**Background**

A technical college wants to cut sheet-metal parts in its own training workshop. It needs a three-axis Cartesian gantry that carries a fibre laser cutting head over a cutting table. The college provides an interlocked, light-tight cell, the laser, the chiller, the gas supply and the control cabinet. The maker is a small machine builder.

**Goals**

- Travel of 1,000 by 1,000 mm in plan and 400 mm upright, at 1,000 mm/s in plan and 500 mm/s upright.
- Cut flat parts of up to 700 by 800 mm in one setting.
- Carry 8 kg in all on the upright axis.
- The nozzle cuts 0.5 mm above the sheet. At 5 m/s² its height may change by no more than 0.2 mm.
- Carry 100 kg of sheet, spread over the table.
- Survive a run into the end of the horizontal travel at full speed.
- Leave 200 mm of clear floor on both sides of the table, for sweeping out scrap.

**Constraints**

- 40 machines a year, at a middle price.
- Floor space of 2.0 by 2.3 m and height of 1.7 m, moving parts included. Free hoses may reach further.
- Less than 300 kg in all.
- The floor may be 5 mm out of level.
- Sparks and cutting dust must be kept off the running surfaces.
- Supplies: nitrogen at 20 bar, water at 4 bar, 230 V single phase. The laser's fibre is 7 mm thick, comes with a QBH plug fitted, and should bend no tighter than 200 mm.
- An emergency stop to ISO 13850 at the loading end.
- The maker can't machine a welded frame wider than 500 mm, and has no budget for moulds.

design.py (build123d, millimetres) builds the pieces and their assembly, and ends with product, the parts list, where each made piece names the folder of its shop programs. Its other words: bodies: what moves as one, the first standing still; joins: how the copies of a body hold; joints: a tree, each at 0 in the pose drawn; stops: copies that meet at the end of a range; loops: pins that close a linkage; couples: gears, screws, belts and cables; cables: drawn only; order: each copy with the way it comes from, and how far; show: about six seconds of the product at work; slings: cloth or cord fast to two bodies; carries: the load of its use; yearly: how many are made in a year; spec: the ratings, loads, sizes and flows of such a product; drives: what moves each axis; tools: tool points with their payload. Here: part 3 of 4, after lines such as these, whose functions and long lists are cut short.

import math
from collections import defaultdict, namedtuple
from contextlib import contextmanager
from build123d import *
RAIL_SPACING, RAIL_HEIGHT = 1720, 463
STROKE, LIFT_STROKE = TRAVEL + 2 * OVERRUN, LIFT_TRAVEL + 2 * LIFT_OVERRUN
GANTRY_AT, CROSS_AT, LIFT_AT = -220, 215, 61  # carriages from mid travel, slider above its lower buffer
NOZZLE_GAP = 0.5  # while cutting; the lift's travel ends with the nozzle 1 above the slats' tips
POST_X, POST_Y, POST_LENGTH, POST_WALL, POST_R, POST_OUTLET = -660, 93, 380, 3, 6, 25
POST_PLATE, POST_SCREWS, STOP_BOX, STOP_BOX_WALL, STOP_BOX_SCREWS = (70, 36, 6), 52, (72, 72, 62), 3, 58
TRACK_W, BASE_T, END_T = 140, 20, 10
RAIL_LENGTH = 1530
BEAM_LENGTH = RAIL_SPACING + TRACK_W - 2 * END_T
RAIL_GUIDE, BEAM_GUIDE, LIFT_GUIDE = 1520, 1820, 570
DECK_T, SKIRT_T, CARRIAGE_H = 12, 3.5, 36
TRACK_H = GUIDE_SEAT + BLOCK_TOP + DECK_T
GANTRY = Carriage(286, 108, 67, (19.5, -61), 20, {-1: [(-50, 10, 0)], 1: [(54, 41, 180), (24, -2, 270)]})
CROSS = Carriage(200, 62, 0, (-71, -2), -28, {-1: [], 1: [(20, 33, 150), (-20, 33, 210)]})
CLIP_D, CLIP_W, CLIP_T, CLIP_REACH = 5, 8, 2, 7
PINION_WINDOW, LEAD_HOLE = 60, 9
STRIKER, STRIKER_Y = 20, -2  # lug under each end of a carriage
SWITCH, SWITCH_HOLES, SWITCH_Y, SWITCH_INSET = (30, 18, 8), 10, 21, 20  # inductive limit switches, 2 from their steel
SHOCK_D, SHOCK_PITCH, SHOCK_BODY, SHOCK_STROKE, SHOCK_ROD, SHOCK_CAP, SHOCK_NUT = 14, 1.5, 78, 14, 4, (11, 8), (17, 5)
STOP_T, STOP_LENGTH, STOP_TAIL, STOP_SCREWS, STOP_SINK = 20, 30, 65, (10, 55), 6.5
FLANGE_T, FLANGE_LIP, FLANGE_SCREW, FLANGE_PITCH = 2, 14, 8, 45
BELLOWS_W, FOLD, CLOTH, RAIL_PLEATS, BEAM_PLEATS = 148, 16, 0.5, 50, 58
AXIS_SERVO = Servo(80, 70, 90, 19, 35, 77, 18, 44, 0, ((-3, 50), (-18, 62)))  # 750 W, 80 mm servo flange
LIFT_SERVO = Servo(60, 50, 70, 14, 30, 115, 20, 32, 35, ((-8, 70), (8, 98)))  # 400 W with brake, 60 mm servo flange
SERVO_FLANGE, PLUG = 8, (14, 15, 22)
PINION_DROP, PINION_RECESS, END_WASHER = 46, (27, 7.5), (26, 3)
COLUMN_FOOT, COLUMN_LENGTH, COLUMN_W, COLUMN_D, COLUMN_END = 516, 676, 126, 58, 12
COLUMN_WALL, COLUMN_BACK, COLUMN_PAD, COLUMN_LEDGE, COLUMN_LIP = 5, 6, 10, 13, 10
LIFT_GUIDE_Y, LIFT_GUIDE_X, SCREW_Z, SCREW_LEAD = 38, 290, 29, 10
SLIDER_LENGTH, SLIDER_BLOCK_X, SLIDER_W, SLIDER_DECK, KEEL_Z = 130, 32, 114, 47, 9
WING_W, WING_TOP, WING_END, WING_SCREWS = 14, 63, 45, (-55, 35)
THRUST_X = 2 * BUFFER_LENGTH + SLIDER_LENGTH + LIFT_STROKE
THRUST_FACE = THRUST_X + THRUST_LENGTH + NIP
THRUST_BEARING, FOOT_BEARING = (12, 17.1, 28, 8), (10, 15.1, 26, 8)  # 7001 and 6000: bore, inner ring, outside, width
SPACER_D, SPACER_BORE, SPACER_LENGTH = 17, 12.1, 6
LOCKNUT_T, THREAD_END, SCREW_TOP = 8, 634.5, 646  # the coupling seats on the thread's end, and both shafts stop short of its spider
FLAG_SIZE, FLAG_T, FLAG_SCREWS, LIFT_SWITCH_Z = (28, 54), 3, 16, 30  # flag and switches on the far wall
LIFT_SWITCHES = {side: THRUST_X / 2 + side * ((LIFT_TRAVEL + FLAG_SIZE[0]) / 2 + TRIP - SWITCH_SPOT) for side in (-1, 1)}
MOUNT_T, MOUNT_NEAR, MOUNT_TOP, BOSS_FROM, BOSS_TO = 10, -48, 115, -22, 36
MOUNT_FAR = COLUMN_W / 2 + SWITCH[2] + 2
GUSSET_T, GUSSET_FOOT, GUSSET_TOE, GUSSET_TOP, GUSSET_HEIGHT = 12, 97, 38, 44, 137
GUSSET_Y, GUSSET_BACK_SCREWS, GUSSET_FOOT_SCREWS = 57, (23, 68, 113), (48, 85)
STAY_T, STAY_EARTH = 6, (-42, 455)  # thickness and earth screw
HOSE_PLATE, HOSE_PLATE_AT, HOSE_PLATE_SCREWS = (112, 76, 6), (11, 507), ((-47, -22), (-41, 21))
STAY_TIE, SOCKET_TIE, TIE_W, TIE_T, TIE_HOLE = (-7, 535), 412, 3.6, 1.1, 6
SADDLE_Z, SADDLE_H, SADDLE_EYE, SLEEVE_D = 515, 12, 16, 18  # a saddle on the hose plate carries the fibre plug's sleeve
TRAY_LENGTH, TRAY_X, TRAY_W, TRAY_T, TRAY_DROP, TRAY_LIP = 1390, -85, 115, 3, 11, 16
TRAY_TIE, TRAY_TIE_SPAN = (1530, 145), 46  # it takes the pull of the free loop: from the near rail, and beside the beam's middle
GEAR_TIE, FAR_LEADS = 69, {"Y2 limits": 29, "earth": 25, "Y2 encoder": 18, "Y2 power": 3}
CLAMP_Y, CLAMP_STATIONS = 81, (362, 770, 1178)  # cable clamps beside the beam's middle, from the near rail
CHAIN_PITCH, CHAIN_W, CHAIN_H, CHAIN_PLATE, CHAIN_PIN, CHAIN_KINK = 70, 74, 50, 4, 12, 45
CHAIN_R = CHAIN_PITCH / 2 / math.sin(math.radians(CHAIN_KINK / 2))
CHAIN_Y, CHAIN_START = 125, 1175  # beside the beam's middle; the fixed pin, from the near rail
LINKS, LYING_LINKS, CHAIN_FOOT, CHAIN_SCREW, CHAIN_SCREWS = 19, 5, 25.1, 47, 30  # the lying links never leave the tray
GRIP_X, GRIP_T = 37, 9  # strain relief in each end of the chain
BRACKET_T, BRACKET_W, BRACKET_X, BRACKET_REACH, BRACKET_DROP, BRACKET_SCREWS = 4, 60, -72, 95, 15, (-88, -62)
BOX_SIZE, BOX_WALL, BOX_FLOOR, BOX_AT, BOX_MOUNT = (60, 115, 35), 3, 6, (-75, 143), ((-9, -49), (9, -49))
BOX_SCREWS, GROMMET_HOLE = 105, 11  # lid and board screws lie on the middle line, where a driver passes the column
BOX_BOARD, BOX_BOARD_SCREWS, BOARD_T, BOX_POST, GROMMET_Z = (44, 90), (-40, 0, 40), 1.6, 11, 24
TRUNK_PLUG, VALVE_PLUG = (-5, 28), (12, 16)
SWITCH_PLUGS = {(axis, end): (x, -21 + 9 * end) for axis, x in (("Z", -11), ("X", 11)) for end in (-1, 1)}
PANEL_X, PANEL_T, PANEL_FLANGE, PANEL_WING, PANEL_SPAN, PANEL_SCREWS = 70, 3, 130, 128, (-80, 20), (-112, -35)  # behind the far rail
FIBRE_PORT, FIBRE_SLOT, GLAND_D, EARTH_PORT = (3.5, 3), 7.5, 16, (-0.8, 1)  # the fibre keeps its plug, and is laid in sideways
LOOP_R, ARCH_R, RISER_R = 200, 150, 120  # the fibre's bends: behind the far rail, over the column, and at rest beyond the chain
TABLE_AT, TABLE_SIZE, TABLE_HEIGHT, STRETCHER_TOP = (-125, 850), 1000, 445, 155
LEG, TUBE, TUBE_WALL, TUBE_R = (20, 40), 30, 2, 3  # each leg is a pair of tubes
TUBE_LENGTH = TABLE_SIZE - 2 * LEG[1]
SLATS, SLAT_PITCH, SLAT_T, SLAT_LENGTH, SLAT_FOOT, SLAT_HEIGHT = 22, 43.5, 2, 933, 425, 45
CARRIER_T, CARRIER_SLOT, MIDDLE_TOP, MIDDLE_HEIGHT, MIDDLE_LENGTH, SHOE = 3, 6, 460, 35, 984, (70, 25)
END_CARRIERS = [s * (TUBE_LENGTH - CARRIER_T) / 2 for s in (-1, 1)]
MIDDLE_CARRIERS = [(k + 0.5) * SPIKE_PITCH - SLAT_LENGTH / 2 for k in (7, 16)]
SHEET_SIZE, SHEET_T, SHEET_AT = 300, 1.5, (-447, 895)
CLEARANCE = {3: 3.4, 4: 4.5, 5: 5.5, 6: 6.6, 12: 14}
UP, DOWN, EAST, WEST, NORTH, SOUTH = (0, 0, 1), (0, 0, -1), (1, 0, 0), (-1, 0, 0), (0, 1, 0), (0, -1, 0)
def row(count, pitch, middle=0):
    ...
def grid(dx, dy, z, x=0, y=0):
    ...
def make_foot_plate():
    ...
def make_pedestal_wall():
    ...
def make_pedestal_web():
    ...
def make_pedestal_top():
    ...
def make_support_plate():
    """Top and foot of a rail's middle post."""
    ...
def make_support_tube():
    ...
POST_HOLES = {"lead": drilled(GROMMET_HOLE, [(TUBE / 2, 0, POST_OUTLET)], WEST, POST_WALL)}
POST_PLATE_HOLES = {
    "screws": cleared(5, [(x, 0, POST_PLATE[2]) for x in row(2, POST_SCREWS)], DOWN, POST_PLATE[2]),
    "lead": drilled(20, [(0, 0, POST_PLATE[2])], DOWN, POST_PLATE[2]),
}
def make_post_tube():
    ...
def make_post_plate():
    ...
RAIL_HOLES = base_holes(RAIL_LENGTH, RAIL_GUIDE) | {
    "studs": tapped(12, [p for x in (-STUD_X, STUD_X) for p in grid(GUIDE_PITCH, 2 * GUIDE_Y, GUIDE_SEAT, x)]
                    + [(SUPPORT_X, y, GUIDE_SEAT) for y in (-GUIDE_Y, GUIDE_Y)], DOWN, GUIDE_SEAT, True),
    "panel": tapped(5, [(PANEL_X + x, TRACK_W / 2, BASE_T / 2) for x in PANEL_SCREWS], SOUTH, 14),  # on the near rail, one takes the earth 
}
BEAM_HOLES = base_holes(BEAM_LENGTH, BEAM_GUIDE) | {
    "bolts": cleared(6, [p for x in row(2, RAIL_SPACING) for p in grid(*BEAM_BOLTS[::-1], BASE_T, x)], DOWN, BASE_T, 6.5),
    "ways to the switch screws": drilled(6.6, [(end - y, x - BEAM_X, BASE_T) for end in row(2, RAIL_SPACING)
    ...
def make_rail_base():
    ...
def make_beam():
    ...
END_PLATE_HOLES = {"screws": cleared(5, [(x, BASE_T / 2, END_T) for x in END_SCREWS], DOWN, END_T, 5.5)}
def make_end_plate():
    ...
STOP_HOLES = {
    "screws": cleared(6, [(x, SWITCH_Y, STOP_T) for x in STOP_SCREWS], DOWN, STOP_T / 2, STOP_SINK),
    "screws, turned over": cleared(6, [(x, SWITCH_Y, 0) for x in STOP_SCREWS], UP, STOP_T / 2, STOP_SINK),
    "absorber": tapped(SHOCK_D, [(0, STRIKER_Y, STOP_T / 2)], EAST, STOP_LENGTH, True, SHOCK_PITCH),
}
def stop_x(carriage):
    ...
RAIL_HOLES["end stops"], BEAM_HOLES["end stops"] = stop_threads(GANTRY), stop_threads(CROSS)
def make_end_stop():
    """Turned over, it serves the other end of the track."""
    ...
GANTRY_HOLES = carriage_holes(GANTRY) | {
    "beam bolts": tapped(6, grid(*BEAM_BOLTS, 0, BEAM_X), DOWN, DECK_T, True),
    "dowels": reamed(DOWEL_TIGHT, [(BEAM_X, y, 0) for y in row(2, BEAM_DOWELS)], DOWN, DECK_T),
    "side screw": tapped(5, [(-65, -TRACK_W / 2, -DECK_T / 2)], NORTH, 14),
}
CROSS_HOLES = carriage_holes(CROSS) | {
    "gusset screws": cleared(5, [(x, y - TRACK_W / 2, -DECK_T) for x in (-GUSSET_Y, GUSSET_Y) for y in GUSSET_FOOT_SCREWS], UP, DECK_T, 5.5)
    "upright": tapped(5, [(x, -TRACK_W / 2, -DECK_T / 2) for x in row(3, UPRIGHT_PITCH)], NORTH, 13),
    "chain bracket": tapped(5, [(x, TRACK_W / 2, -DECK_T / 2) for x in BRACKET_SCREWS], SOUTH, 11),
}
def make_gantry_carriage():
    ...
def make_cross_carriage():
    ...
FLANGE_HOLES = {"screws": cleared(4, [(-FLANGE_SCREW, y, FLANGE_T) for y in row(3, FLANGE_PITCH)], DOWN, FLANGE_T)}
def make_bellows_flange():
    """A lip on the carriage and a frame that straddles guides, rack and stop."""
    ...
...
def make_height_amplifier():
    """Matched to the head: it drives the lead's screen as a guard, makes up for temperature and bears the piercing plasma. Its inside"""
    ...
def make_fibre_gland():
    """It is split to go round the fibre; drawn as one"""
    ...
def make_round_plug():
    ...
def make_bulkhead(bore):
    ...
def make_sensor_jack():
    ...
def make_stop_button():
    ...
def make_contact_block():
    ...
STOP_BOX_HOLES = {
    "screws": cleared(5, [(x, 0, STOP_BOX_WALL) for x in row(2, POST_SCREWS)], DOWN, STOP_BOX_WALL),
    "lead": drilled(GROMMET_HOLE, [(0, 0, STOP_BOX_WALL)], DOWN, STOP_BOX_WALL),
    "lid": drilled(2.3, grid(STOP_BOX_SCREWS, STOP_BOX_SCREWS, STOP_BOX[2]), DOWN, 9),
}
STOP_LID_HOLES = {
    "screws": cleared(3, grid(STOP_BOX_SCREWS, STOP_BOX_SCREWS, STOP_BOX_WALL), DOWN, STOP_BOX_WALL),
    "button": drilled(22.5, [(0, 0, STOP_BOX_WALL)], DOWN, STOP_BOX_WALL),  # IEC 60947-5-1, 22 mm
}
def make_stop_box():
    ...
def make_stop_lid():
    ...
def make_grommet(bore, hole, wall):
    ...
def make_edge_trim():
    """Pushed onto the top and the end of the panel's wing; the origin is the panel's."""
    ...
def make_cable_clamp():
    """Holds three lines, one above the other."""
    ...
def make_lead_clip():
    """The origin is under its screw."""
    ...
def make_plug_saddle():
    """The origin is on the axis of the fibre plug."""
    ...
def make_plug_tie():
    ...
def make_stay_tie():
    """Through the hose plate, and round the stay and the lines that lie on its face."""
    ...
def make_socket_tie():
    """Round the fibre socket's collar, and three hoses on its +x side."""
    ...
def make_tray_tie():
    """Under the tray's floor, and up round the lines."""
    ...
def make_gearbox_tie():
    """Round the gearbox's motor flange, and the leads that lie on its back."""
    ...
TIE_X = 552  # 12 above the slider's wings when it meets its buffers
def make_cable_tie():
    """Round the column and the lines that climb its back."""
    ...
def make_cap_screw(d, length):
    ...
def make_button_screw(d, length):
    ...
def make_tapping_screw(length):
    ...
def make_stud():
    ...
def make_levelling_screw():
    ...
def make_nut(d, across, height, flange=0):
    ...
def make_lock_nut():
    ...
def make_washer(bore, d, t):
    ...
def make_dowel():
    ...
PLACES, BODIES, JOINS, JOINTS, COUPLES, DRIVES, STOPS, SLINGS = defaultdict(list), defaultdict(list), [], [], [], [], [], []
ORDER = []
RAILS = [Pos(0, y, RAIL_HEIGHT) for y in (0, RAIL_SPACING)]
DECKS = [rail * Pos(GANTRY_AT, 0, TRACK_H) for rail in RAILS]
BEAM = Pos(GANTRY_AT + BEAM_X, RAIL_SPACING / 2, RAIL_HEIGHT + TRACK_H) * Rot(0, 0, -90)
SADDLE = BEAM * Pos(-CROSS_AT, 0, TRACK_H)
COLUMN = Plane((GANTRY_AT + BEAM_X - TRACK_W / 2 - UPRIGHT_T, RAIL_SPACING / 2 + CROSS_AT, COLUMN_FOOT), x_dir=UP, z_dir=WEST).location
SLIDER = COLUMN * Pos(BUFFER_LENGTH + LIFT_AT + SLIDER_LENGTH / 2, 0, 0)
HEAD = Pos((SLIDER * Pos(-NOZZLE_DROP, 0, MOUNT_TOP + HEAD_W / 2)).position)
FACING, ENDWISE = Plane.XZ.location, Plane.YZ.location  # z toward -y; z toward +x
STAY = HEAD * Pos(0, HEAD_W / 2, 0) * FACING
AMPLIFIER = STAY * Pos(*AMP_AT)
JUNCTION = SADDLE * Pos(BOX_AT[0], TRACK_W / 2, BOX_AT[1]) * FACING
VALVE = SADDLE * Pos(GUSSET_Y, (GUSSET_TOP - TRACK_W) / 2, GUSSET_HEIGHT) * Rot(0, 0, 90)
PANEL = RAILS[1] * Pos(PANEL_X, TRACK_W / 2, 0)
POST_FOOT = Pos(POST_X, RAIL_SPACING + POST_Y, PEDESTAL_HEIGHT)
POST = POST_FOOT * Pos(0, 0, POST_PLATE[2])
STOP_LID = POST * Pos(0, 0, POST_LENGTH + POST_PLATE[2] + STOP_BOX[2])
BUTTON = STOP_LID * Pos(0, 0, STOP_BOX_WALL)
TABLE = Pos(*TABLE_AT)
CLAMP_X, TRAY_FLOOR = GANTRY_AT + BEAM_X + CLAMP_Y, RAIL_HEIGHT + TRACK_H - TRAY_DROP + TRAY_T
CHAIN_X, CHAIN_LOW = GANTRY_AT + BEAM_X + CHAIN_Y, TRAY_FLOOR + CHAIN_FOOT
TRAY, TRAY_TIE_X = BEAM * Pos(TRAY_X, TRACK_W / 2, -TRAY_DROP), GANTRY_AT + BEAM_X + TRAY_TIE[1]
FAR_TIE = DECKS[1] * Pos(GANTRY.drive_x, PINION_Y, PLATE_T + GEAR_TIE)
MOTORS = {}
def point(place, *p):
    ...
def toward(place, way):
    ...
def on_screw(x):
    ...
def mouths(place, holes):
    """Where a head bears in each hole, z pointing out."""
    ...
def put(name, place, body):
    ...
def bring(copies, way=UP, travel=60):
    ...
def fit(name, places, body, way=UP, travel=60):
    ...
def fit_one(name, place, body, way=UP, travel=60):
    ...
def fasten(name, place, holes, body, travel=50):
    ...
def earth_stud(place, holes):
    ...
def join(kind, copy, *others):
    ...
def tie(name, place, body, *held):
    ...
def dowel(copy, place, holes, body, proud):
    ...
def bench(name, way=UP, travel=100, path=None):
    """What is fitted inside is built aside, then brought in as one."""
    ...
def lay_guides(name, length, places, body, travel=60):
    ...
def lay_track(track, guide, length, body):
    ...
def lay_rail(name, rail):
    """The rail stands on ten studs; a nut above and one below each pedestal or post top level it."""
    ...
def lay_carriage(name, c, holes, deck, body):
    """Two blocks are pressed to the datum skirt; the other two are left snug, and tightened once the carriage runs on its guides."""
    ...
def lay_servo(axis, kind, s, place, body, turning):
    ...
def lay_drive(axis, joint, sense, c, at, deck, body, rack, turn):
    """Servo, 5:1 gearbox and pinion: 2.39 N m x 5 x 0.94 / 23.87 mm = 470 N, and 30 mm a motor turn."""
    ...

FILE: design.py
def lay_ends(track, length, c, at, bellows, fixed, body, joint, sense, striker):
    """Stops, end plates and bellows of one track."""
    for side, name in zip((-1, 1), bellows):
        stop = track * Pos(side * stop_x(c), 0, BASE_T + STOP_T / 2) * Rot(0, 90 - 90 * side, 0) * Pos(0, 0, -STOP_T / 2)
        shock, behind = stop * Pos(0, STRIKER_Y, STOP_T / 2) * Rot(0, 0, 180) * ENDWISE, toward(stop, EAST)
        with bench(f"end stop {len(PLACES['End stop']) + 1}"):
            fit_one("End stop", stop, fixed)
            _, plunger = bring([put("Absorber body", shock, fixed), put("Absorber plunger", shock, fixed)], behind, 100)
            fit_one("Absorber nut", shock * Pos(0, 0, -STOP_LENGTH - SHOCK_NUT[1]), fixed, behind, 70)
        fasten("Cap screw M6x25", stop, STOP_HOLES["screws" if side > 0 else "screws, turned over"], fixed)
        STOPS.append({"joint": joint, "at": sense * (side * STROKE / 2 - at), "between": [striker, plunger]})
        outward = Rot(0, 0, 90 - 90 * side)
        end = track * outward * Pos(length / 2, 0, 0) * ENDWISE
        plate = fit_one("End plate", end, fixed, toward(end, UP))
        fasten("Cap screw M5x16", end, END_PLATE_HOLES["screws"], fixed)
        lip = track * Pos(at, 0, TRACK_H) * outward * Pos(c.length / 2, 0, 0)
        flange = fit_one("Bellows flange", lip, body)
        fasten("Button screw M4x8", lip, FLANGE_HOLES["screws"], body)
        cover = fit_one(name, track * Pos(-length / 2 if side < 0 else at + c.length / 2 + 2 * FLANGE_T, 0, TRACK_H - CARRIAGE_H), body)
        join("glue", cover, plate, flange)
        SLINGS.append([cover, fixed, body])


def lay_bearing(kind, x, way):
    return bring([put(f"{kind} inner ring", on_screw(x), "Z screw"), put(f"{kind} outer ring", on_screw(x), "cross")], way, 110)


def lay_column():
    """The ball screw module: 1.27 N m x 2 pi x 0.9 / 10 mm = 720 N."""
    fit_one("Column housing", COLUMN, "cross")
    lay_guides("Lift guide", LIFT_GUIDE, [COLUMN * Pos(LIFT_GUIDE_X, y, COLUMN_PAD) for y in (-LIFT_GUIDE_Y, LIFT_GUIDE_Y)], "cross", 70)
    with bench("slider", UP, 720):
        slider = fit_one("Lift slider", SLIDER, "lift")
        fit("Ball block", [SLIDER * Pos(p) for p in grid(2 * SLIDER_BLOCK_X, 2 * LIFT_GUIDE_Y, COLUMN_PAD)], "lift", EAST)
        fasten("Cap screw M4x8", SLIDER, SLIDER_HOLES["block screws"], "lift")
        dowel(slider, SLIDER, SLIDER_HOLES["dowels"], "lift", 7)
        seat = SLIDER * Pos(SLIDER_LENGTH / 2, 0, SCREW_Z) * ENDWISE
        nut, screw = bring([put("Ball nut", seat, "lift"), put("Ball screw", on_screw(0), "Z screw")], UP, 220)
        fasten("Cap screw M5x20", seat, NUT_HOLES["screws"], "lift")
    block, top = COLUMN * Pos(THRUST_X, 0, 0) * ENDWISE, THRUST_FACE
    with bench("bearing block", UP, 160):
        fit_one("Bearing block", block, "cross")
        upper, _ = fasten("Buffer", block, THRUST_HOLES["buffers"], "cross")
    fasten("Cap screw M5x45", block, THRUST_HOLES["screws"], "cross", 70)
    for k in (2, 1):
        join("press", lay_bearing("Thrust", top - k * THRUST_BEARING[3], UP)[0], screw)
    fit_one("Bearing cap", on_screw(top), "cross", UP, 100)
    fasten("Cap screw M3x10", on_screw(top), CAP_HOLES["screws"], "cross", 100)
    fit_one("Bearing spacer", on_screw(top), "Z screw", UP, 100)
    fit_one("Locknut M12x1", on_screw(top + SPACER_LENGTH), "Z screw", UP, 100)
    join("press", lay_bearing("Foot", -FOOT_BEARING[3], DOWN)[0], screw)
    foot = COLUMN * Pos(-COLUMN_END, 0, 0) * ENDWISE
    with bench("column foot", DOWN):
        fit_one("Column foot", foot, "cross")
        lower, _ = fasten("Buffer", foot, COLUMN_FOOT_HOLES["buffers"], "cross")
    fasten("Button screw M5x20", foot, COLUMN_FOOT_HOLES["screws"], "cross")  # low heads, 31 above the slats
    coupling = fit_one("Coupling", on_screw(THREAD_END), "Z screw")
    plate = COLUMN * Pos(COLUMN_LENGTH, 0, 0) * ENDWISE
    fit_one("Motor plate", plate, "cross")
    fasten("Cap screw M5x20", plate, MOTOR_PLATE_HOLES["screws"], "cross")
    stator, rotor = lay_servo("Z", "Lift servo", LIFT_SERVO, on_screw(COLUMN_LENGTH + COLUMN_END), "cross", "Z screw")
    join("clamp", coupling, screw, rotor)
    cover = COLUMN * Pos(0, 0, COLUMN_D)
    fit_one("Column cover", cover, "cross", WEST)
    fasten("Button screw M4x8", cover, COVER_HOLES["screws"], "cross")
    for side, x in LIFT_SWITCHES.items():
        seat = COLUMN * Pos(x, COLUMN_W / 2, LIFT_SWITCH_Z) * Rot(-90, 0, 90 - 90 * side)
        fit_one("Limit switch", seat, "cross", NORTH)
        fasten("Cap screw M3x10", seat, SWITCH_SCREWS["screws"], "cross")
    JOINTS.append({"name": "Z screw", "type": "hinge", "on": "cross", "moves": "Z screw", "at": point(on_screw(top), 0, 0, 0), "axis": UP})
    COUPLES.append({"follows": "Z screw", "drive": "lift", "ratio": -360 / SCREW_LEAD, "between": [screw, nut], "unit": True})
    DRIVES.append({"joint": "lift", "by": [stator, rotor], "rated": 720, "peak": 2150, "speed": 500, "brake": True})
    STOPS.extend({"joint": "lift", "at": at, "between": [slider, buffer]} for at, buffer in ((-LIFT_AT, lower), (LIFT_STROKE - LIFT_AT, upper)))


def lay_head():
    mount = SLIDER * Pos(0, 0, WING_TOP)
    with bench("head", WEST):
        bring([put(name, HEAD * Pos(0, 0, z), "lift") for name, z in (
            ("Head body", 0), ("Sensor cone", 0), ("Ceramic ring", 0), ("Nozzle", 0), ("Window drawer", WINDOW_Z), ("Window", WINDOW_Z),
            ("Lens", LENSES[0]), ("Lens", LENSES[1]), ("Fibre socket", 0), ("Fibre plug", 0))])
        fit_one("Head mount", mount, "lift", EAST)
        fasten("Cap screw M5x25", mount, MOUNT_HOLES["head screws"], "lift", 80)
        flag = mount * Pos(0, MOUNT_FAR, MOUNT_T / 2) * Rot(-90, 0, 0)
        fit_one("Switch flag", flag, "lift", NORTH)
        fasten("Button screw M4x8", flag, FLAG_HOLES["screws"], "lift")
    fasten("Cap screw M5x20", mount, MOUNT_HOLES["screws"], "lift", 120)
    with bench("stay", NORTH):
        fit_one("Height amplifier", AMPLIFIER, "lift")
        fasten("Sensor jack", AMPLIFIER, AMP_HOLES["jack"], "lift")
        fit_one("Hose stay", STAY, "lift", NORTH)
        fasten("Cap screw M3x10", STAY, STAY_HOLES["amplifier"], "lift")
        fasten("Cap screw M4x6", STAY, STAY_HOLES["earth screw"], "lift")
        plate = STAY * Pos(*HOSE_PLATE_AT, -STAY_T - HOSE_PLATE[2])
        fit_one("Hose plate", plate, "lift", NORTH)
        fasten("Cap screw M4x12", plate, HOSE_PLATE_HOLES["screws"], "lift")
        fit_one("Plug saddle", HEAD * Pos(0, 0, SADDLE_Z), "lift", SOUTH)
        fasten("Cap screw M4x12", plate, HOSE_PLATE_HOLES["saddle"], "lift")
    fasten("Cap screw M4x12", STAY, STAY_HOLES["head"], "lift")
    fasten("Round plug", AMPLIFIER, AMP_HOLES["socket"], "lift", 30)


def solve(error, low, high):
    """Where a nearly straight function is zero."""
    while abs(miss := error(high)) > 1e-6:
        low, high = high, high - miss * (high - low) / (miss - error(low))
    return high


def chain_pose(cross):
    """Pins (y, z) and headings of the links, from the fixed end: a lower run, a half circle and an upper run."""
    def pins(run):
        def at(s):
            turn = min(max(s - run, 0) / CHAIN_R, math.pi)
            return (CHAIN_START - min(s, run) - CHAIN_R * math.sin(turn) + max(s - run - math.pi * CHAIN_R, 0), CHAIN_LOW + CHAIN_R * (1 - math.cos(turn)))
        s, found = 0, [at(0)]
        for _ in range(LINKS):
            s = solve(lambda u: math.dist(at(u), found[-1]) - CHAIN_PITCH, s + CHAIN_PITCH - 1, s + CHAIN_PITCH + 4)
            found.append(at(s))
        return found
    found = pins(solve(lambda run: CHAIN_END + cross - pins(run)[-1][0], 0, (LINKS - 4) * CHAIN_PITCH))
    return found, [math.degrees(math.atan2(abs(b[1] - a[1]), b[0] - a[0])) for a, b in zip(found, found[1:])]


def chain_kinks(cross):
    headings = chain_pose(cross)[1]
    return {f"chain pin {k + 1}": headings[k - 1] - headings[k] for k in range(LYING_LINKS, LINKS)}


LINK_PLACES = [Pos(CHAIN_X, *pin) * Rot(0, 0, 90) * Rot(0, -heading, 0) for pin, heading in zip(*chain_pose(0))]
LINK_BODIES = ["gantry" if k < LYING_LINKS else f"chain link {k + 1}" for k in range(LINKS)]
KINKS = {pin: round(kink, 2) for pin, kink in chain_kinks(0).items()}
FIXED_END = Pos(CHAIN_X, CHAIN_START, CHAIN_LOW) * Rot(0, 0, -90)
MOVING_END = Pos(CHAIN_X, CHAIN_END, CHAIN_LOW + 2 * CHAIN_R) * Rot(0, 0, 90)


def lay_chain():
    bracket = SADDLE * Pos(BRACKET_X, TRACK_W / 2, 0)
    trough = fit_one("Chain tray", TRAY, "gantry", EAST)
    fasten("Button screw M5x10", TRAY, TRAY_HOLES["screws"], "gantry")
    fasten("Cap screw M5x12", TRAY, TRAY_HOLES["earth screw"], "gantry")
    join("glue", trough, *fit("Cable clamp", [Pos(CLAMP_X, y, TRAY_FLOOR) for y in CLAMP_STATIONS], "gantry", EAST))
    with bench("junction box", NORTH, 120):
        fit_one("Chain bracket", bracket, "cross")
        box = fit_one("Junction box", JUNCTION, "cross", WEST)
        fasten("Button screw M4x10", JUNCTION, BOX_HOLES["screws"], "cross")
        board, lid = JUNCTION * Pos(0, 0, BOX_POST), JUNCTION * Pos(0, 0, BOX_SIZE[2])
        fit_one("Junction board", board, "cross", WEST)
        fasten("Tapping screw", board, BOX_BOARD_HOLES["screws"], "cross")
        for wall in ("switch leads", "trunk and valve"):
            for grommet in fasten("Grommet", JUNCTION, BOX_HOLES[wall], "cross", 20):
                join("snap", grommet, box)
        fit_one("Junction lid", lid, "cross", WEST)
        fasten("Tapping screw", lid, BOX_LID_HOLES["screws"], "cross")
    fasten("Cap screw M5x12", bracket, BRACKET_HOLES["screws"], "cross")
    for name, end, way, body, seat, holes in (("Chain fixed end", FIXED_END, -1, "gantry", TRAY, TRAY_HOLES), ("Chain moving end", MOVING_END, 1, "cross", bracket, BRACKET_HOLES)):
        bring([put(name, end, body), put("Cable grip", end * Pos(way * GRIP_X, 0, 0) * Rot(90 - 90 * way, 0, 0), body)])
        fasten("Cap screw M5x16", end, chain_end_holes(way)["screws"], body)
        fasten("Lock nut M5", seat, holes["chain"], body, 20)
    ORDER.extend({"put": [put("Chain link", place, body)], "in_place": "opened"} for place, body in zip(LINK_PLACES, LINK_BODIES))
    for k, (pin, kink) in enumerate(KINKS.items(), LYING_LINKS):
        JOINTS.append({"name": pin, "type": "hinge", "on": LINK_BODIES[k - 1], "moves": LINK_BODIES[k], "at": point(LINK_PLACES[k], 0, 0, 0),
                       "axis": WEST, "range": [-kink, CHAIN_KINK - kink], "limp": True})


# Each line: diameter, finish, its port (across, down), which also places it in the free loop, and its place in the chain.
# The gas hose is PA12, 8 x 5, for 20 bar. The fibre has the chain's outermost place, where its radius is 100 at the least.
Run = namedtuple("Run", "d finish port lane")
HOSE, BLACK, GREY = "#2a72d4 plastic", "black rubber", "#b9b9b4 plastic"
LINES = {
    "gas": Run(8, HOSE, (0, 3), (-20, 8)), "water in": Run(6, HOSE, (1, 3), (-10, 8)), "water out": Run(6, HOSE, (2, 3), (-10, -8)),
    "fibre": Run(7, "#e6d23c plastic", FIBRE_PORT, (0, 15.5)), "earth": Run(4, "#b9c23c plastic", EARTH_PORT, (0, 0)),
    "X power": Run(7, GREY, (0, 2), (20, -8)), "X encoder": Run(6, GREY, (1, 2), (20, 8)),
    "Z power": Run(7, "#d8c04a plastic", (2, 2), (0, -8)), "Z encoder": Run(6, "#4a4590 plastic", (3, 2), (-20, -8)),
    "trunk": Run(6, GREY, (0, 1), (10, -8)), "height": Run(5, BLACK, (1, 1), (10, 8)),
    "Y1 power": Run(7, BLACK, (2, 1), None), "Y1 encoder": Run(6, BLACK, (1, 0), None), "Y1 limits": Run(3, BLACK, (0, 0), None),
    "Y2 power": Run(7, BLACK, (3, 1), None), "Y2 encoder": Run(6, BLACK, (3, 0), None), "Y2 limits": Run(3, BLACK, (2, 0), None),
}
BULKHEADS = {"gas": "Gas bulkhead", "water in": "Water bulkhead", "water out": "Water bulkhead"}
SOCKETS = {line: ("Power socket", "Power plug") if "power" in line else ("Panel socket", "Round plug")
           for line in LINES if line not in (*BULKHEADS, "fibre", "earth")}
STOP_SOCKET, = mouths(PANEL, PANEL_HOLES["stop port"])
STOP_CLAMPS = [Pos(x, RAIL_SPACING - 20, RAIL_HEIGHT) * Rot(180, 0, 90) for x in (-480, -200)]  # under the far rail


def port_of(line):
    return PANEL * Pos(panel_port(*LINES[line].port)) * ENDWISE


def lay_panel():
    """The machine's lines plug into one face of each feed-through, and the cabinet's into the other."""
    with bench("panel", NORTH):
        panel = fit_one("Connector panel", PANEL, "frame")
        earth_stud(PANEL, PANEL_HOLES["earth stud"])
        fit_one("Fibre gland", port_of("fibre"), "frame", EAST)
        fit_one("Gland nut", port_of("fibre") * Pos(0, 0, -PANEL_T) * Rot(180, 0, 0), "frame", WEST, 20)
        bring([put(name, port_of(line), "frame") for line, name in BULKHEADS.items()], EAST)
        bring([put(socket, port_of(line), "frame") for line, (socket, _) in SOCKETS.items()], EAST)
        fit_one("Panel socket", STOP_SOCKET, "frame", SOUTH)
        join("clamp", fit_one("Edge trim", PANEL, "frame", (0, 1, 1), 30), panel)
    fasten("Cap screw M5x12", PANEL, PANEL_HOLES["screws"], "frame")
    bring([put(plug, port_of(line) * Pos(0, 0, SOCKET_HEIGHT), "frame") for line, (_, plug) in SOCKETS.items()], EAST)
    fit_one("Round plug", STOP_SOCKET * Pos(0, 0, SOCKET_HEIGHT), "frame", SOUTH, 30)

def lay_stop_post():
    cap = POST * Pos(0, 0, POST_LENGTH)
    with bench("stop post", NORTH):  # MIG fillet welds
        foot, post, top = (fit_one(name, place, "frame") for name, place in (("Post plate", POST_FOOT), ("Post tube", POST), ("Post plate", cap)))
        join("weld", post, foot, top)
        join("snap", *fasten("Grommet", POST, POST_HOLES["lead"], "frame", 20), post)
    fasten("Cap screw M5x16", POST_FOOT, POST_PLATE_HOLES["screws"], "frame")
    case = cap * Pos(0, 0, POST_PLATE[2])
    box = fit_one("Stop box", case, "frame")
    fasten("Cap screw M5x16", case, STOP_BOX_HOLES["screws"], "frame", 80)
    fit("Lock nut M5", [cap * Pos(x, 0) * Rot(180, 0, 90) for x in row(2, POST_SCREWS)], "frame", DOWN, 20)
    join("snap", *fasten("Grommet", case, STOP_BOX_HOLES["lead"], "frame", 80), box)
    with bench("stop lid"):
        fit_one("Stop lid", STOP_LID, "frame")
        fit_one("Stop button", BUTTON, "frame")
        fit_one("Contact block", STOP_LID, "frame", DOWN)
    fasten("Tapping screw", STOP_LID, STOP_LID_HOLES["screws"], "frame")
    join("glue", "Rail base-2", *fit("Cable clamp", STOP_CLAMPS, "frame", DOWN))


def lay_ties():
    tie("Cable tie", COLUMN * Pos(TIE_X, 0, 0), "cross", "Column housing-1")
    tie("Stay tie", HEAD * Pos(0, 0, STAY_TIE[1]), "lift", "Hose plate-1")
    tie("Plug tie", HEAD * Pos(0, 0, SADDLE_Z), "lift", "Fibre plug-1")
    tie("Socket tie", HEAD * Pos(0, 0, SOCKET_TIE) * Rot(0, 0, BUNDLE_TURN), "lift", "Fibre socket-1")
    tie("Tray tie", Pos(TRAY_TIE_X, TRAY_TIE[0], TRAY_FLOOR - TRAY_T) * FACING, "gantry", "Chain tray-1")
    tie("Gearbox tie", FAR_TIE, "gantry", "Gearbox case-2")


def lay_table():
    corner, middle = (TABLE_SIZE - LEG[1]) / 2, (TABLE_SIZE - TUBE) / 2
    with bench("table", EAST, 1500):
        with bench("table frame"):  # TIG welds, with 309L filler where mild steel meets stainless
            legs, sides = {}, []
            for y in (-1, 1):
                rails = fit("Table rail", [TABLE * Pos(-TUBE_LENGTH / 2, y * middle, z - TUBE / 2) * ENDWISE for z in (STRETCHER_TOP, TABLE_HEIGHT)], "frame", (0, y, 0))
                for x in (-1, 1):
                    inner, outer = legs[x, y] = [fit_one("Table leg", TABLE * Pos(x * u, y * corner), "frame", (x, 0, 0)) for u in row(2, LEG[0], corner)]
                    join("weld", inner, outer, *rails)
            for x in (-1, 1):
                rails = fit("Table rail", [TABLE * Pos(x * middle, TUBE_LENGTH / 2, z - TUBE / 2) * FACING for z in (STRETCHER_TOP, TABLE_HEIGHT)], "frame", (x, 0, 0))
                for rail in rails:
                    join("weld", rail, legs[x, -1][1], legs[x, 1][1])
                sides.append(rails[1])
            carriers = fit("End carrier", [TABLE * Pos(0, y + CARRIER_T / 2, TABLE_HEIGHT) * FACING for y in END_CARRIERS], "frame")
            for y in MIDDLE_CARRIERS:
                carriers.append(fit_one("Middle carrier", TABLE * Pos(0, y + CARRIER_T / 2, MIDDLE_TOP) * FACING, "frame"))
                join("weld", carriers[-1], *fit("Carrier shoe", [TABLE * Pos(x, y, TABLE_HEIGHT) * ENDWISE for x in (-MIDDLE_LENGTH / 2 - CARRIER_T, MIDDLE_LENGTH / 2)], "frame"))
            for carrier in carriers:
                join("weld", carrier, *sides)
        earth_stud(PLACES["Middle carrier"][-1], CARRIER_HOLES["earth stud"])
        stations = row(SLATS, SLAT_PITCH, TABLE_AT[0])
        slats = fit("Slat", [Pos(x - SLAT_T / 2, TABLE_AT[1], SLAT_FOOT) * ENDWISE for x in stations], "frame")
        for slat in slats:
            join("rests", slat, *carriers)
    sheet = fit_one("Trial sheet", Pos(*SHEET_AT, SLAT_FOOT + SLAT_HEIGHT), "frame", WEST, 400)
    join("rests", sheet, *[slat for slat, x in zip(slats, stations) if abs(x - SHEET_AT[0]) < SHEET_SIZE / 2])
    return slats


def lay_gantry():
    racks = [lay_rail(name, rail) for name, rail in zip(("near", "far"), RAILS)]
    fit_one("Cap screw M5x12", mouths(RAILS[0], RAIL_HOLES["panel"])[0], "frame", NORTH, 20)  # the near rail's earth screw
    carriages = []
    for name, deck in zip(("near", "far"), DECKS):
        with bench(f"{name} carriage", WEST, 720):
            carriages.append(lay_carriage("Gantry carriage", GANTRY, GANTRY_HOLES, deck, "gantry"))
            dowel(carriages[-1], deck, GANTRY_HOLES["dowels"], "gantry", 7)
            fasten("Cap screw M5x12", deck, GANTRY_HOLES["side screw"], "gantry")
    with bench("beam"):
        fit_one("Beam", BEAM, "gantry")
        beam_rack = lay_track(BEAM, "Beam guide", BEAM_GUIDE, "gantry")
        fit_one("Cap screw M5x12", mouths(BEAM, BEAM_HOLES["earth screws"])[1], "gantry", EAST, 20)
    fasten("Cap screw M6x25", BEAM, BEAM_HOLES["bolts"], "gantry")
    with bench("cross carriage", NORTH, 830):
        saddle = lay_carriage("Cross carriage", CROSS, CROSS_HOLES, SADDLE, "cross")
        fit("Gusset", [SADDLE * Pos(x - GUSSET_T / 2, -TRACK_W / 2, 0) * ENDWISE for x in (-GUSSET_Y, GUSSET_Y)], "cross")
        fasten("Cap screw M5x16", SADDLE, CROSS_HOLES["gusset screws"], "cross")
        upright = fit_one("Upright", COLUMN, "cross", WEST)
        fasten("Cap screw M5x20", COLUMN, UPRIGHT_HOLES["gusset screws"], "cross")
        dowel(upright, COLUMN, UPRIGHT_HOLES["dowels"], "cross", 5.5)
    with bench("column", WEST):
        lay_column()
    fasten("Cap screw M6x16", COLUMN, UPRIGHT_HOLES["column bolts"], "cross")
    for axis, rail, deck, rack, copy, turn in zip(("Y1", "Y2"), RAILS, DECKS, racks, carriages, (0, 180)):
        lay_drive(axis, "gantry", 1, GANTRY, GANTRY_AT, deck, "gantry", rack, turn)
        lay_ends(rail, RAIL_LENGTH, GANTRY, GANTRY_AT, ("Left rail bellows", "Right rail bellows"), "frame", "gantry", "gantry", 1, copy)
    lay_drive("X", "cross", -1, CROSS, -CROSS_AT, SADDLE, "cross", beam_rack, 180)
    lay_ends(BEAM, BEAM_LENGTH, CROSS, -CROSS_AT, ("Far beam bellows", "Near beam bellows"), "gantry", "cross", "cross", -1, saddle)
    fit_one("Gas valve", VALVE, "cross", SOUTH)
    fasten("Cap screw M4x40", VALVE, VALVE_HOLES["screws"], "cross")


JOINTS += [
    {"name": "gantry", "type": "slide", "on": "frame", "moves": "gantry", "at": point(BEAM, 0, 0, 0), "axis": EAST, "range": row(2, STROKE, -GANTRY_AT)},
    {"name": "cross", "type": "slide", "on": "gantry", "moves": "cross", "at": point(SADDLE, 0, 0, 0), "axis": NORTH, "range": row(2, STROKE, -CROSS_AT)},
    {"name": "lift", "type": "slide", "on": "cross", "moves": "lift", "at": point(SLIDER, 0, 0, SCREW_Z), "axis": UP, "range": [-LIFT_AT, LIFT_STROKE - LIFT_AT]},
]
lay_gantry()
lay_head()
lay_chain()
lay_panel()
lay_stop_post()
lay_ties()
SLAT_COPIES = lay_table()


# ================================================================ cables and hoses: stations are (body, point) or (body, point, direction)
def on(body, *points):
    return [(body, p) for p in points]


def fixed_on(body, place, p, way):
    return (body, point(place, *p), toward(place, way))


def rounded(radius, corners):
    """Stations on bends of this radius, between straight runs from corner to corner."""
    stations = []
    for (_, a), (body, b), (_, c) in zip(corners, corners[1:], corners[2:]):
        into, out = (Vector(b) - Vector(a)).normalized(), (Vector(c) - Vector(b)).normalized()
        turn = math.acos(into.dot(out))
        inward, count = (out - into * math.cos(turn)).normalized(), math.ceil(math.degrees(turn) / 30)
        centre = Vector(b) + (inward - into * math.tan(turn / 2)) * radius
        for sin, cos in ((math.sin(turn * k / count), math.cos(turn * k / count)) for k in range(count + 1)):
            stations.append((body, tuple(centre + (into * sin - inward * cos) * radius), tuple(into * cos + inward * sin)))
    return stations


def cable(d, finish, stations):
    through = []
    for k, (body, p, *way) in enumerate(stations):
        legs = [(Vector(b[1]) - Vector(a[1])).normalized() for a, b in zip(stations[max(k - 1, 0):k + 1], stations[max(k, 1):k + 2])]
        heading = Vector(way[0]) if way else sum(legs, Vector())
        through.append([body, [round(v, 1) for v in p], [round(v, 3) for v in heading.normalized()]])
    return {"d": d, "finish": finish, "through": through}


def free_loop(line):
    """From the panel through a rolling loop behind the far rail, and over it to the tie on the tray."""
    a, b = (9 * (k - 1.5) for k in LINES[line].port)
    out = SOCKET_HEIGHT + PLUG_LENGTH if line in SOCKETS else 5 if line == "earth" else 10
    return [fixed_on("frame", port_of(line), (0, 0, out), UP),
            ("gantry", (480, 1865 + a, 390 - b), EAST), ("gantry", (538 + b, 1865 + a, 448), UP), ("gantry", (480, 1865 + a, 506 + b), WEST),
            *on("gantry", (90 - a / 3, 1826 + a, 531 + b), (-28 - 0.7 * a, 1735 + 0.7 * a, 546 + b), (-92 - a, 1640, 547 + b)),
            ("gantry", (TRAY_TIE_X - 0.9 * a, TRAY_TIE[0], 531 + 0.9 * b), SOUTH)]


def to_far_tie(line, way):
    """Out of the free loop, and up or down under the tie on the far gearbox."""
    seat = FAR_TIE * Pos(FAR_LEADS[line], (AXIS_SERVO.square + LINES[line].d) / 2)
    return [*free_loop(line)[:5], fixed_on("gantry", seat, (35, 35, -45 * way[2]), (-1, -1, 0)), fixed_on("gantry", seat, (0, 0, 0), way)]


def in_chain(line):
    y, z = LINES[line].lane
    return [fixed_on("gantry", LINK_PLACES[0], (-80, y, z), EAST),
            *[fixed_on(body, place, (CHAIN_PITCH / 2, y, z), EAST) for place, body in zip(LINK_PLACES, LINK_BODIES)],
            fixed_on("cross", MOVING_END, (60, y, z), EAST)]


def through_chain(line):
    y, z = LINES[line].lane
    return [*free_loop(line), *in_chain(line), fixed_on("cross", MOVING_END, (108 - z, y + 12, 55), (0, 0.3, 1))]


def under_tie(k):
    """The k-th of the lines that lie side by side on the column's back."""
    return [("cross", (-357, 1024 + 9 * k, z), UP) for z in (1060, 1190)]


def up_column(line, k):
    return through_chain(line) + on("cross", (-232 + 5 * k, 1170, 835 + 5 * k), (-281 + 4 * k, 1120 + 4 * k, 911), (-321, 1062 + 6 * k, 985)) + under_tie(k)


def fibre_route():
    gland = [fixed_on("frame", port_of("fibre"), (0, 0, z), UP) for z in (-10, 45)]
    chain, plug = in_chain("fibre"), fixed_on("lift", HEAD, (0, 0, FIBRE_TOP), DOWN)
    (_, y, z), low, high, (tie_x, tie_y, _) = gland[1][1], chain[0][1][2], chain[-1][1][2], under_tie(6)[0][1]
    loop = on("gantry", gland[1][1], (700, y, z), (700, 2330, 270), (190, 2330, 270), (0, 1815, 565), (-142, 1610, 548), (CHAIN_X, 1400, low), chain[0][1])
    riser = on("cross", chain[-1][1], (CHAIN_X, 1540, high), (tie_x, tie_y, 1000), (tie_x, tie_y, 1150))
    arch = [*riser[-2:], *on("lift", (-255, tie_y, 1640), (-820, 950, 1640), point(HEAD, 0, 0, FIBRE_TOP + 60), plug[1])]
    return [*gland, *rounded(LOOP_R, loop), *chain, *rounded(RISER_R, riser), *rounded(ARCH_R, arch), plug]


def into_motor(axis, plug):
    seat = MOTORS[axis] * plug_seats(LIFT_SERVO if axis == "Z" else AXIS_SERVO)[plug]
    return [fixed_on("gantry" if "Y" in axis else "cross", seat, (0, -PLUG[1] / 2, -PLUG[2] / 2 - 6), UP)]


def over_arch(k, across, bow=0):
    """Over the Z motor, with slack for the whole lift, and down the stay's face under its tie."""
    y = 1024 + 9 * k
    return [("cross", (-338, y, 1270)), *on("lift", (-328, y, 1450), (-400, y, 1580), (-540, y, 1570), (-600, 1030 + 6 * k, 1410)),
            *on("lift", (-604 - bow, 1040 + 5 * k, 1275), (-614 - bow, 1050 + 4 * k, 1195), (-584 + k, 1066 + 3 * k, 1146 + 3 * k), (-548 + 3 * k, 1086 + k, 1114 + 2 * k)),
            fixed_on("lift", HEAD, (across, 21.5 if k else 21, STAY_TIE[1]), DOWN)]


def into_elbow(port, tied, *way):
    """Under the tie on the fibre socket, and down to an elbow on the head."""
    x, z = HEAD_PORTS[port]
    return [fixed_on("lift", HEAD, p, DOWN) for p in ((*tied, SOCKET_TIE), *way, (x, ELBOW_Y, z + 12))]


def from_lug(body, seat, way):
    """A lead leaves an earth screw that way, from beside its head."""
    return (body, tuple(Vector(point(seat, 0, 0, 2.5)) + Vector(way).normalized() * 4.5), way)


def to_lug(body, seat, way):
    return (*from_lug(body, seat, -Vector(way))[:2], way)


def earth_leads():
    """From the panel's stud to the far carriage and the beam; from there to the near carriage, and by the cross carriage to the head."""
    near, far = (mouths(deck, GANTRY_HOLES["earth screw"])[0] for deck in DECKS)
    (tray,), (_, beam), (saddle,) = mouths(TRAY, TRAY_HOLES["earth screw"]), mouths(BEAM, BEAM_HOLES["earth screws"]), mouths(SADDLE, CROSS_HOLES["earth screw"])
    return [
        [*to_far_tie("earth", DOWN), *on("gantry", (-132, 1785, 558), (-160, 1805, 536)), to_lug("gantry", far, WEST)],
        [from_lug("gantry", far, UP), *[("gantry", (-203, y, 536), SOUTH) for y in (1772, 1690)], ("gantry", (-194, 1645, 546)), to_lug("gantry", tray, SOUTH)],
        [from_lug("gantry", beam, SOUTH), ("gantry", (-199, 105, 534)), to_lug("gantry", near, DOWN)],
        [from_lug("gantry", tray, SOUTH), *in_chain("earth"), *on("cross", (-156, 1205, 685), (-180, 1160, 615), (-197, 1120, 586)), to_lug("cross", saddle, (0, -1, -1))],
        [from_lug("cross", saddle, UP), *on("cross", (-203, 1103, 770), (-255, 1130, 890), (-321, 1104, 985)), *under_tie(7), *over_arch(7, -21),
         fixed_on("lift", STAY, (*STAY_EARTH, 3), SOUTH)]]


def along_tray(line, z):
    """To the near carriage."""
    return free_loop(line) + [("gantry", (CLAMP_X, y, TRAY_FLOOR + z), SOUTH) for y in (1300, 205)]


def into_box(x, end, board, side=0):
    """Through a grommet in the upper (1) or lower (-1) wall to a plug on the junction board."""
    half = BOX_SIZE[1] / 2
    return [fixed_on("cross", JUNCTION, (x + side, end * y, GROMMET_Z), (0, -end, 0)) for y in (half + 10, half - 5)] + [
        fixed_on("cross", JUNCTION, (*board, BOX_POST + BOARD_T + 1), (0, -end, -1))]


def switch_lead(body, deck, c, side):
    """From a carriage's switch, through its clips and up the lead hole; on the rails the splice to one line is left off"""
    x, (hx, hy) = side * (c.length / 2 - SWITCH_INSET - SWITCH[0] / 2), c.lead_hole
    z, heading = -DECK_T - CLIP_D / 2, Vector(SOUTH if c is GANTRY else WEST)
    way = [fixed_on(body, deck * Pos(u, v, z) * Rot(0, 0, turn), (0, 0, 0), EAST) for u, v, turn in c.clips[side]]
    if c is GANTRY:
        way = [fixed_on(body, deck, (76.7, 31, z), (-1, 0.39, 0))] * (side > 0) + way + [fixed_on(body, deck, (hx + 2 * side, hy + 32, z), SOUTH)]
    return [fixed_on(body, deck, (x, SWITCH_Y, -DECK_T - SWITCH[2] / 2), (-side, 0, 0)), *way,
            fixed_on(body, deck, Vector(hx, hy, -DECK_T - 10) - heading * 10, heading), fixed_on(body, deck, (hx, hy, -DECK_T), UP)]


def wiring():
    near, far = ([fixed_on("gantry", deck, (*GANTRY.lead_hole, z), DOWN) for z in (3, -DECK_T)] for deck in DECKS)
    socket = mouths(AMPLIFIER, AMP_HOLES["socket"])[0]
    routes = {
        "gas": through_chain("gas") + on("cross", (-175, 1150, 815), (-201, 1062, 745), (-206, 1030, 660), (-245, 1002, 604), (-292, 992, 590), (-330, 990, 630))
        + [fixed_on("cross", VALVE, (-11, -27, 10), UP)],
        "water in": up_column("water in", 1) + over_arch(1, -37) + into_elbow("water in", (-9.5, -25)),
        "water out": up_column("water out", 2) + over_arch(2, -31, 28) + into_elbow("water out", (-12, -19)),
        "fibre": fibre_route(),
        "height": up_column("height", 3) + over_arch(3, -25.5) + on("lift", (-546, 1084, 1028), (-582, 1075, 1000), (-564, 1078, 945))
        + [fixed_on("lift", socket, (0, 0, PLUG_LENGTH), DOWN)],
        "Z power": up_column("Z power", 4) + into_motor("Z", 0),
        "Z encoder": up_column("Z encoder", 5) + into_motor("Z", 1),
        "X power": through_chain("X power") + on("cross", (-192, 1160, 812), (-208, 1060, 770))
        + [("cross", (-214, 1004, 715), DOWN), ("cross", (-219, 1038, 682), NORTH)] + into_motor("X", 0),
        "X encoder": through_chain("X encoder") + on("cross", (-194, 1160, 800), (-208, 1064, 761))
        + [("cross", (-214, 1013, 718), DOWN), ("cross", (-219, 1035, 698), NORTH)] + into_motor("X", 1),
        "trunk": through_chain("trunk") + on("cross", (-200, 1190, 822)) + into_box(-10, 1, TRUNK_PLUG),
        "Y1 power": along_tray("Y1 power", 5) + on("gantry", (-128, 132, 533), (-100, 50, 556), (-98, -25, 587), (-124, -54, 608)) + into_motor("Y1", 0),
        "Y1 encoder": along_tray("Y1 encoder", 11.5) + on("gantry", (-133, 128, 541), (-102, 50, 566), (-100, -30, 578), (-140, -60, 592), (-168, -52, 625)) + into_motor("Y1", 1),
        "Y1 limits": along_tray("Y1 limits", 16) + on("gantry", (-200.5, 90, 536), (-200.5, -40, 540)) + near,
        "Y2 power": to_far_tie("Y2 power", UP) + into_motor("Y2", 0),
        "Y2 encoder": to_far_tie("Y2 encoder", UP) + into_motor("Y2", 1),
        "Y2 limits": to_far_tie("Y2 limits", DOWN) + on("gantry", (-116, 1778, 565), (-92, 1750, 540), (-100, 1662, 537), (-180, 1658, 540)) + far,
    }
    lines = [cable(LINES[line].d, LINES[line].finish, stations) for line, stations in routes.items()]
    lines.append(cable(8, HOSE, [fixed_on("cross", VALVE, (11, -27, 24), UP), *on("cross", (-300, 993, 825), (-275, 1000, 911), (-292, 1010, 979)),
                                 *under_tie(0), *over_arch(0, -44), *into_elbow("gas", (-16.5, -24.5), (-22, -50, 300))]))
    lines += [cable(LINES["earth"].d, LINES["earth"].finish, stations) for stations in earth_leads()]
    lines.append(cable(4, BLACK, [fixed_on("cross", VALVE, (0, 0, 84), UP), *on("cross", (-300, 1060, 828), (-250, 1118, 822)), *into_box(10, 1, VALVE_PLUG)]))
    lines.append(cable(4, BLACK, [fixed_on("lift", mouths(AMPLIFIER, AMP_HOLES["jack"])[0], (0, 0, 26), UP),
                                  *on("lift", (-592, 1066, 910), (-566, 1056, 944), (-520, 1046, 915), (-473, 1040, 880), (-462, 1040, 823), (-474, 1040, 736), (-474, 1034, 610)),
                                  fixed_on("lift", HEAD, (19, -26, 50), (-19, 26, 0))]))
    lines += [cable(3, BLACK, switch_lead("gantry", deck, GANTRY, side)) for deck in DECKS for side in (-1, 1)]
    for side, x in LIFT_SWITCHES.items():
        lines.append(cable(3, BLACK, [*switch_lead("cross", SADDLE, CROSS, side), fixed_on("cross", SADDLE, (*CROSS.lead_hole, 4), UP), *into_box(10, -1, SWITCH_PLUGS["X", side], 1.6 * side)]))
        lines.append(cable(3, BLACK, [fixed_on("cross", COLUMN, (x - side * SWITCH[0] / 2, (COLUMN_W + SWITCH[2]) / 2, LIFT_SWITCH_Z), (-side, 0, 0)),
                                      *on("cross", point(COLUMN, x - side * 50, COLUMN_W / 2 + 5, 8), (-330, 1150, 640 + 8 * side), (-255, 1160, 618)),
                                      *into_box(-10, -1, SWITCH_PLUGS["Z", side], 1.6 * side)]))
    lines.append(cable(4, BLACK, [fixed_on("frame", STOP_LID, (0, 0, -40), DOWN), fixed_on("frame", POST, (0, 0, POST_OUTLET + 15), DOWN),
                                  fixed_on("frame", POST, (TUBE / 2, 0, POST_OUTLET), EAST), *on("frame", (-590, 1804, 464), (-545, 1750, 448)),
                                  *[fixed_on("frame", clamp, (0, 0, 15.5), (0, -1, 0)) for clamp in STOP_CLAMPS], ("frame", (-80, 1700, 445), EAST),
                                  fixed_on("frame", STOP_SOCKET, (0, 0, SOCKET_HEIGHT + PLUG_LENGTH), DOWN)]))
    return lines


def show():
    steps, now = [], [0, 0, 0]

    def go(gantry, cross, lift, seconds):
        count = max(math.ceil(abs(cross - now[1]) / 20), 1)
        for k in range(1, count + 1):
            g, c, z = (round(a + (b - a) * k / count, 2) for a, b in zip(now, (gantry, cross, lift)))
            pins = {pin: round(kink - KINKS[pin], 3) for pin, kink in chain_kinks(c).items()}
            steps.append({"move": {"gantry": g, "cross": c, "lift": z, **pins}, "seconds": round(seconds / count, 3), "steady": True})
        now[:] = gantry, cross, lift

    x, y, radius = SHEET_AT[0] + 100 - HEAD.position.X, SHEET_AT[1] - HEAD.position.Y, 35
    cutting = SLAT_FOOT + SLAT_HEIGHT + SHEET_T + NOZZLE_GAP - HEAD.position.Z
    go(x + radius, y, 0, 0.8)
    go(x + radius, y, cutting, 0.6)
    for angle in range(30, 361, 30):
        go(x + radius * math.cos(math.radians(angle)), y + radius * math.sin(math.radians(angle)), cutting, 0.1)
    go(x + radius, y, 60, 0.5)
    go(600, -520, 300, 1.3)
    go(300, 160, 160, 1.8)
    go(0, 0, 0, 0.8)
    return steps


def copies(name, piece):
    return [place * piece for place in PLACES[name]]


if __name__ == "__main__":
    assembly = Compound(children=[
        *copies("Foot plate", make_foot_plate()),  # Foot plate
        *copies("Pedestal wall", make_pedestal_wall()),  # Pedestal wall
        *copies("Pedestal web", make_pedestal_web()),  # Pedestal web
        *copies("Pedestal top", make_pedestal_top()),  # Pedestal top
        *copies("Support plate", make_support_plate()),  # Support plate
        *copies("Support tube", make_support_tube()),  # Support tube
        *copies("Post tube", make_post_tube()),  # Post tube
        *copies("Post plate", make_post_plate()),  # Post plate
        *copies("Rail base", make_rail_base()),  # Rail base
        *copies("Beam", make_beam()),  # Beam
        *copies("End plate", make_end_plate()),  # End plate
        *copies("End stop", make_end_stop()),  # End stop
        *copies("Gantry carriage", make_gantry_carriage()),  # Gantry carriage
        *copies("Cross carriage", make_cross_carriage()),  # Cross carriage
        *copies("Bellows flange", make_bellows_flange()),  # Bellows flange
        *copies("Gearbox plate", make_gearbox_plate()),  # Gearbox plate
        *copies("Jack tab", make_jack_tab()),  # Jack tab
        *copies("Upright", make_upright()),  # Upright
        *copies("Gusset", make_gusset()),  # Gusset
        *copies("Column housing", make_column_housing()),  # Column housing
        *copies("Column foot", make_column_foot()),  # Column foot
        *copies("Motor plate", make_motor_plate()),  # Motor plate
        *copies("Bearing block", make_bearing_block()),  # Bearing block
        *copies("Bearing cap", make_bearing_cap()),  # Bearing cap
        *copies("Bearing spacer", make_bearing_spacer()),  # Bearing spacer
        *copies("Lift slider", make_lift_slider()),  # Lift slider
        *copies("Column cover", make_column_cover()),  # Column cover
        *copies("Head mount", make_head_mount()),  # Head mount
        *copies("Switch flag", make_switch_flag()),  # Switch flag
        *copies("Hose stay", make_hose_stay()),  # Hose stay
        *copies("Hose plate", make_hose_plate()),  # Hose plate
        *copies("Chain tray", make_chain_tray()),  # Chain tray
        *copies("Chain bracket", make_chain_bracket()),  # Chain bracket
        *copies("Junction box", make_junction_box()),  # Junction box
        *copies("Junction lid", make_junction_lid()),  # Junction lid
        *copies("Junction board", make_junction_board()),  # Junction board
        *copies("Connector panel", make_connector_panel()),  # Connector panel
        *copies("Table leg", make_table_leg()),  # Table leg
        *copies("Table rail", make_table_rail()),  # Table rail
        *copies("End carrier", make_end_carrier()),  # End carrier
        *copies("Middle carrier", make_middle_carrier()),  # Middle carrier
        *copies("Carrier shoe", make_carrier_shoe()),  # Carrier shoe
        *copies("Slat", make_slat()),  # Slat
        *copies("Trial sheet", make_trial_sheet()),  # Trial sheet
        *copies("Ball block", make_ball_block()),  # Ball block
        *copies("Rack", make_rack()),  # Rack
        *copies("Pinion", make_pinion()),  # Pinion
        *copies("Gearbox case", make_gearbox_case()),  # Gearbox case
        *copies("Gearbox output", make_gearbox_output()),  # Gearbox output
        *copies("Gearbox input", make_gearbox_input()),  # Gearbox input
        *copies("Motor plug", make_motor_plug()),  # Motor plug
        *copies("Ball screw", make_ball_screw()),  # Ball screw
        *copies("Ball nut", make_ball_nut()),  # Ball nut
        *copies("Coupling", make_coupling()),  # Coupling
        *copies("Limit switch", make_limit_switch()),  # Limit switch
        *copies("Buffer", make_buffer()),  # Buffer
        *copies("Absorber body", make_absorber_body()),  # Absorber body
        *copies("Absorber plunger", make_absorber_plunger()),  # Absorber plunger
        *copies("Absorber nut", make_nut(SHOCK_D, *SHOCK_NUT)),  # Absorber nut
        *copies("Chain link", make_chain_link()),  # Chain link
        *copies("Head body", make_head_body()),  # Head body
        *copies("Window drawer", make_window_drawer()),  # Window drawer
        *copies("Window", make_window()),  # Window
        *copies("Lens", make_lens()),  # Lens
        *copies("Sensor cone", make_sensor_cone()),  # Sensor cone
        *copies("Ceramic ring", make_ceramic_ring()),  # Ceramic ring
        *copies("Nozzle", make_nozzle()),  # Nozzle
        *copies("Fibre socket", make_fibre_socket()),  # Fibre socket
        *copies("Fibre plug", make_fibre_plug()),  # Fibre plug
        *copies("Height amplifier", make_height_amplifier()),  # Height amplifier
        *copies("Gas valve", make_gas_valve()),  # Gas valve
        *copies("Panel socket", make_panel_socket()),  # Panel socket
        *copies("Round plug", make_round_plug()),  # Round plug
        *copies("Sensor jack", make_sensor_jack()),  # Sensor jack
        *copies("Stop box", make_stop_box()),  # Stop box
        *copies("Stop lid", make_stop_lid()),  # Stop lid
        *copies("Stop button", make_stop_button()),  # Stop button
        *copies("Contact block", make_contact_block()),  # Contact block
        *copies("Power socket", make_panel_socket()),  # Power socket
        *copies("Power plug", make_round_plug()),  # Power plug
        *copies("Grommet", make_grommet(7, GROMMET_HOLE, BOX_WALL)),  # Grommet
        *copies("Deck grommet", make_grommet(6, LEAD_HOLE, DECK_T)),  # Deck grommet
        *copies("Edge trim", make_edge_trim()),  # Edge trim
        *copies("Cable tie", make_cable_tie()),  # Cable tie
        *copies("Cable clamp", make_cable_clamp()),  # Cable clamp
        *copies("Cable grip", make_cable_grip()),  # Cable grip
        *copies("Stay tie", make_stay_tie()),  # Stay tie
        *copies("Plug tie", make_plug_tie()),  # Plug tie
        *copies("Socket tie", make_socket_tie()),  # Socket tie
        *copies("Tray tie", make_tray_tie()),  # Tray tie
        *copies("Gearbox tie", make_gearbox_tie()),  # Gearbox tie
        *copies("Plug saddle", make_plug_saddle()),  # Plug saddle
        *copies("Lead clip", make_lead_clip()),  # Lead clip
        *copies("Fibre gland", make_fibre_gland()),  # Fibre gland
        *copies("Gland nut", make_nut(GLAND_D, 20, 5)),  # Gland nut
        *copies("Levelling screw", make_levelling_screw()),  # Levelling screw
        *copies("Dowel", make_dowel()),  # Dowel
        *copies("Rail guide", make_guide(RAIL_GUIDE)),  # Rail guide
        *copies("Beam guide", make_guide(BEAM_GUIDE)),  # Beam guide

        *copies("Lift guide", make_guide(LIFT_GUIDE)),  # Lift guide
        *copies("Axis servo stator", make_servo_stator(AXIS_SERVO)),  # Axis servo stator
        *copies("Axis servo rotor", make_servo_rotor(AXIS_SERVO)),  # Axis servo rotor
        *copies("Axis servo encoder", make_encoder(AXIS_SERVO)),  # Axis servo encoder
        *copies("Lift servo stator", make_servo_stator(LIFT_SERVO)),  # Lift servo stator
        *copies("Lift servo rotor", make_servo_rotor(LIFT_SERVO)),  # Lift servo rotor
        *copies("Lift servo encoder", make_encoder(LIFT_SERVO)),  # Lift servo encoder
        *copies("Thrust inner ring", make_inner_ring(THRUST_BEARING)),  # Thrust inner ring
        *copies("Thrust outer ring", make_outer_ring(THRUST_BEARING)),  # Thrust outer ring
        *copies("Foot inner ring", make_inner_ring(FOOT_BEARING)),  # Foot inner ring
        *copies("Foot outer ring", make_outer_ring(FOOT_BEARING)),  # Foot outer ring
        *copies("Left rail bellows", make_bellows(RAIL_BELLOWS[0], RAIL_PLEATS)),  # Left rail bellows
        *copies("Right rail bellows", make_bellows(RAIL_BELLOWS[1], RAIL_PLEATS)),  # Right rail bellows
        *copies("Far beam bellows", make_bellows(BEAM_BELLOWS[0], BEAM_PLEATS)),  # Far beam bellows
        *copies("Near beam bellows", make_bellows(BEAM_BELLOWS[1], BEAM_PLEATS)),  # Near beam bellows
        *copies("Chain fixed end", make_chain_end(-1)),  # Chain fixed end
        *copies("Chain moving end", make_chain_end(1)),  # Chain moving end
        *copies("Gas bulkhead", make_bulkhead(8)),  # Gas bulkhead
        *copies("Water bulkhead", make_bulkhead(6)),  # Water bulkhead
        *copies("Levelling stud", make_stud()),  # Levelling stud
        *copies("Flange nut M12", make_nut(12, 18, 12, 26)),  # Flange nut M12
        *copies("Thin nut M12", make_nut(12, 18, 6)),  # Thin nut M12
        *copies("Locknut M12x1", make_nut(12, 19, LOCKNUT_T)),  # Locknut M12x1
        *copies("Nut M5", make_nut(5, 8, 4.7)),  # Nut M5
        *copies("Lock nut M5", make_lock_nut()),  # Lock nut M5
        *copies("Nut M3", make_nut(3, 5.5, 2.4)),  # Nut M3
        *copies("Washer M5", make_washer(5.3, 10, 1)),  # Washer M5
        *copies("End washer", make_washer(CLEARANCE[6], *END_WASHER)),  # End washer
        *copies("Tapping screw", make_tapping_screw(9.5)),  # Tapping screw
        *copies("Button screw M4x8", make_button_screw(4, 8)),  # Button screw M4x8
        *copies("Button screw M4x10", make_button_screw(4, 10)),  # Button screw M4x10
        *copies("Button screw M5x10", make_button_screw(5, 10)),  # Button screw M5x10
        *copies("Button screw M5x20", make_button_screw(5, 20)),  # Button screw M5x20
        *copies("Button screw M6x16", make_button_screw(6, 16)),  # Button screw M6x16
        *copies("Cap screw M3x8", make_cap_screw(3, 8)),  # Cap screw M3x8
        *copies("Cap screw M3x10", make_cap_screw(3, 10)),  # Cap screw M3x10
        *copies("Cap screw M3x16", make_cap_screw(3, 16)),  # Cap screw M3x16
        *copies("Cap screw M4x6", make_cap_screw(4, 6)),  # Cap screw M4x6
        *copies("Cap screw M4x8", make_cap_screw(4, 8)),  # Cap screw M4x8
        *copies("Cap screw M4x12", make_cap_screw(4, 12)),  # Cap screw M4x12
        *copies("Cap screw M4x16", make_cap_screw(4, 16)),  # Cap screw M4x16
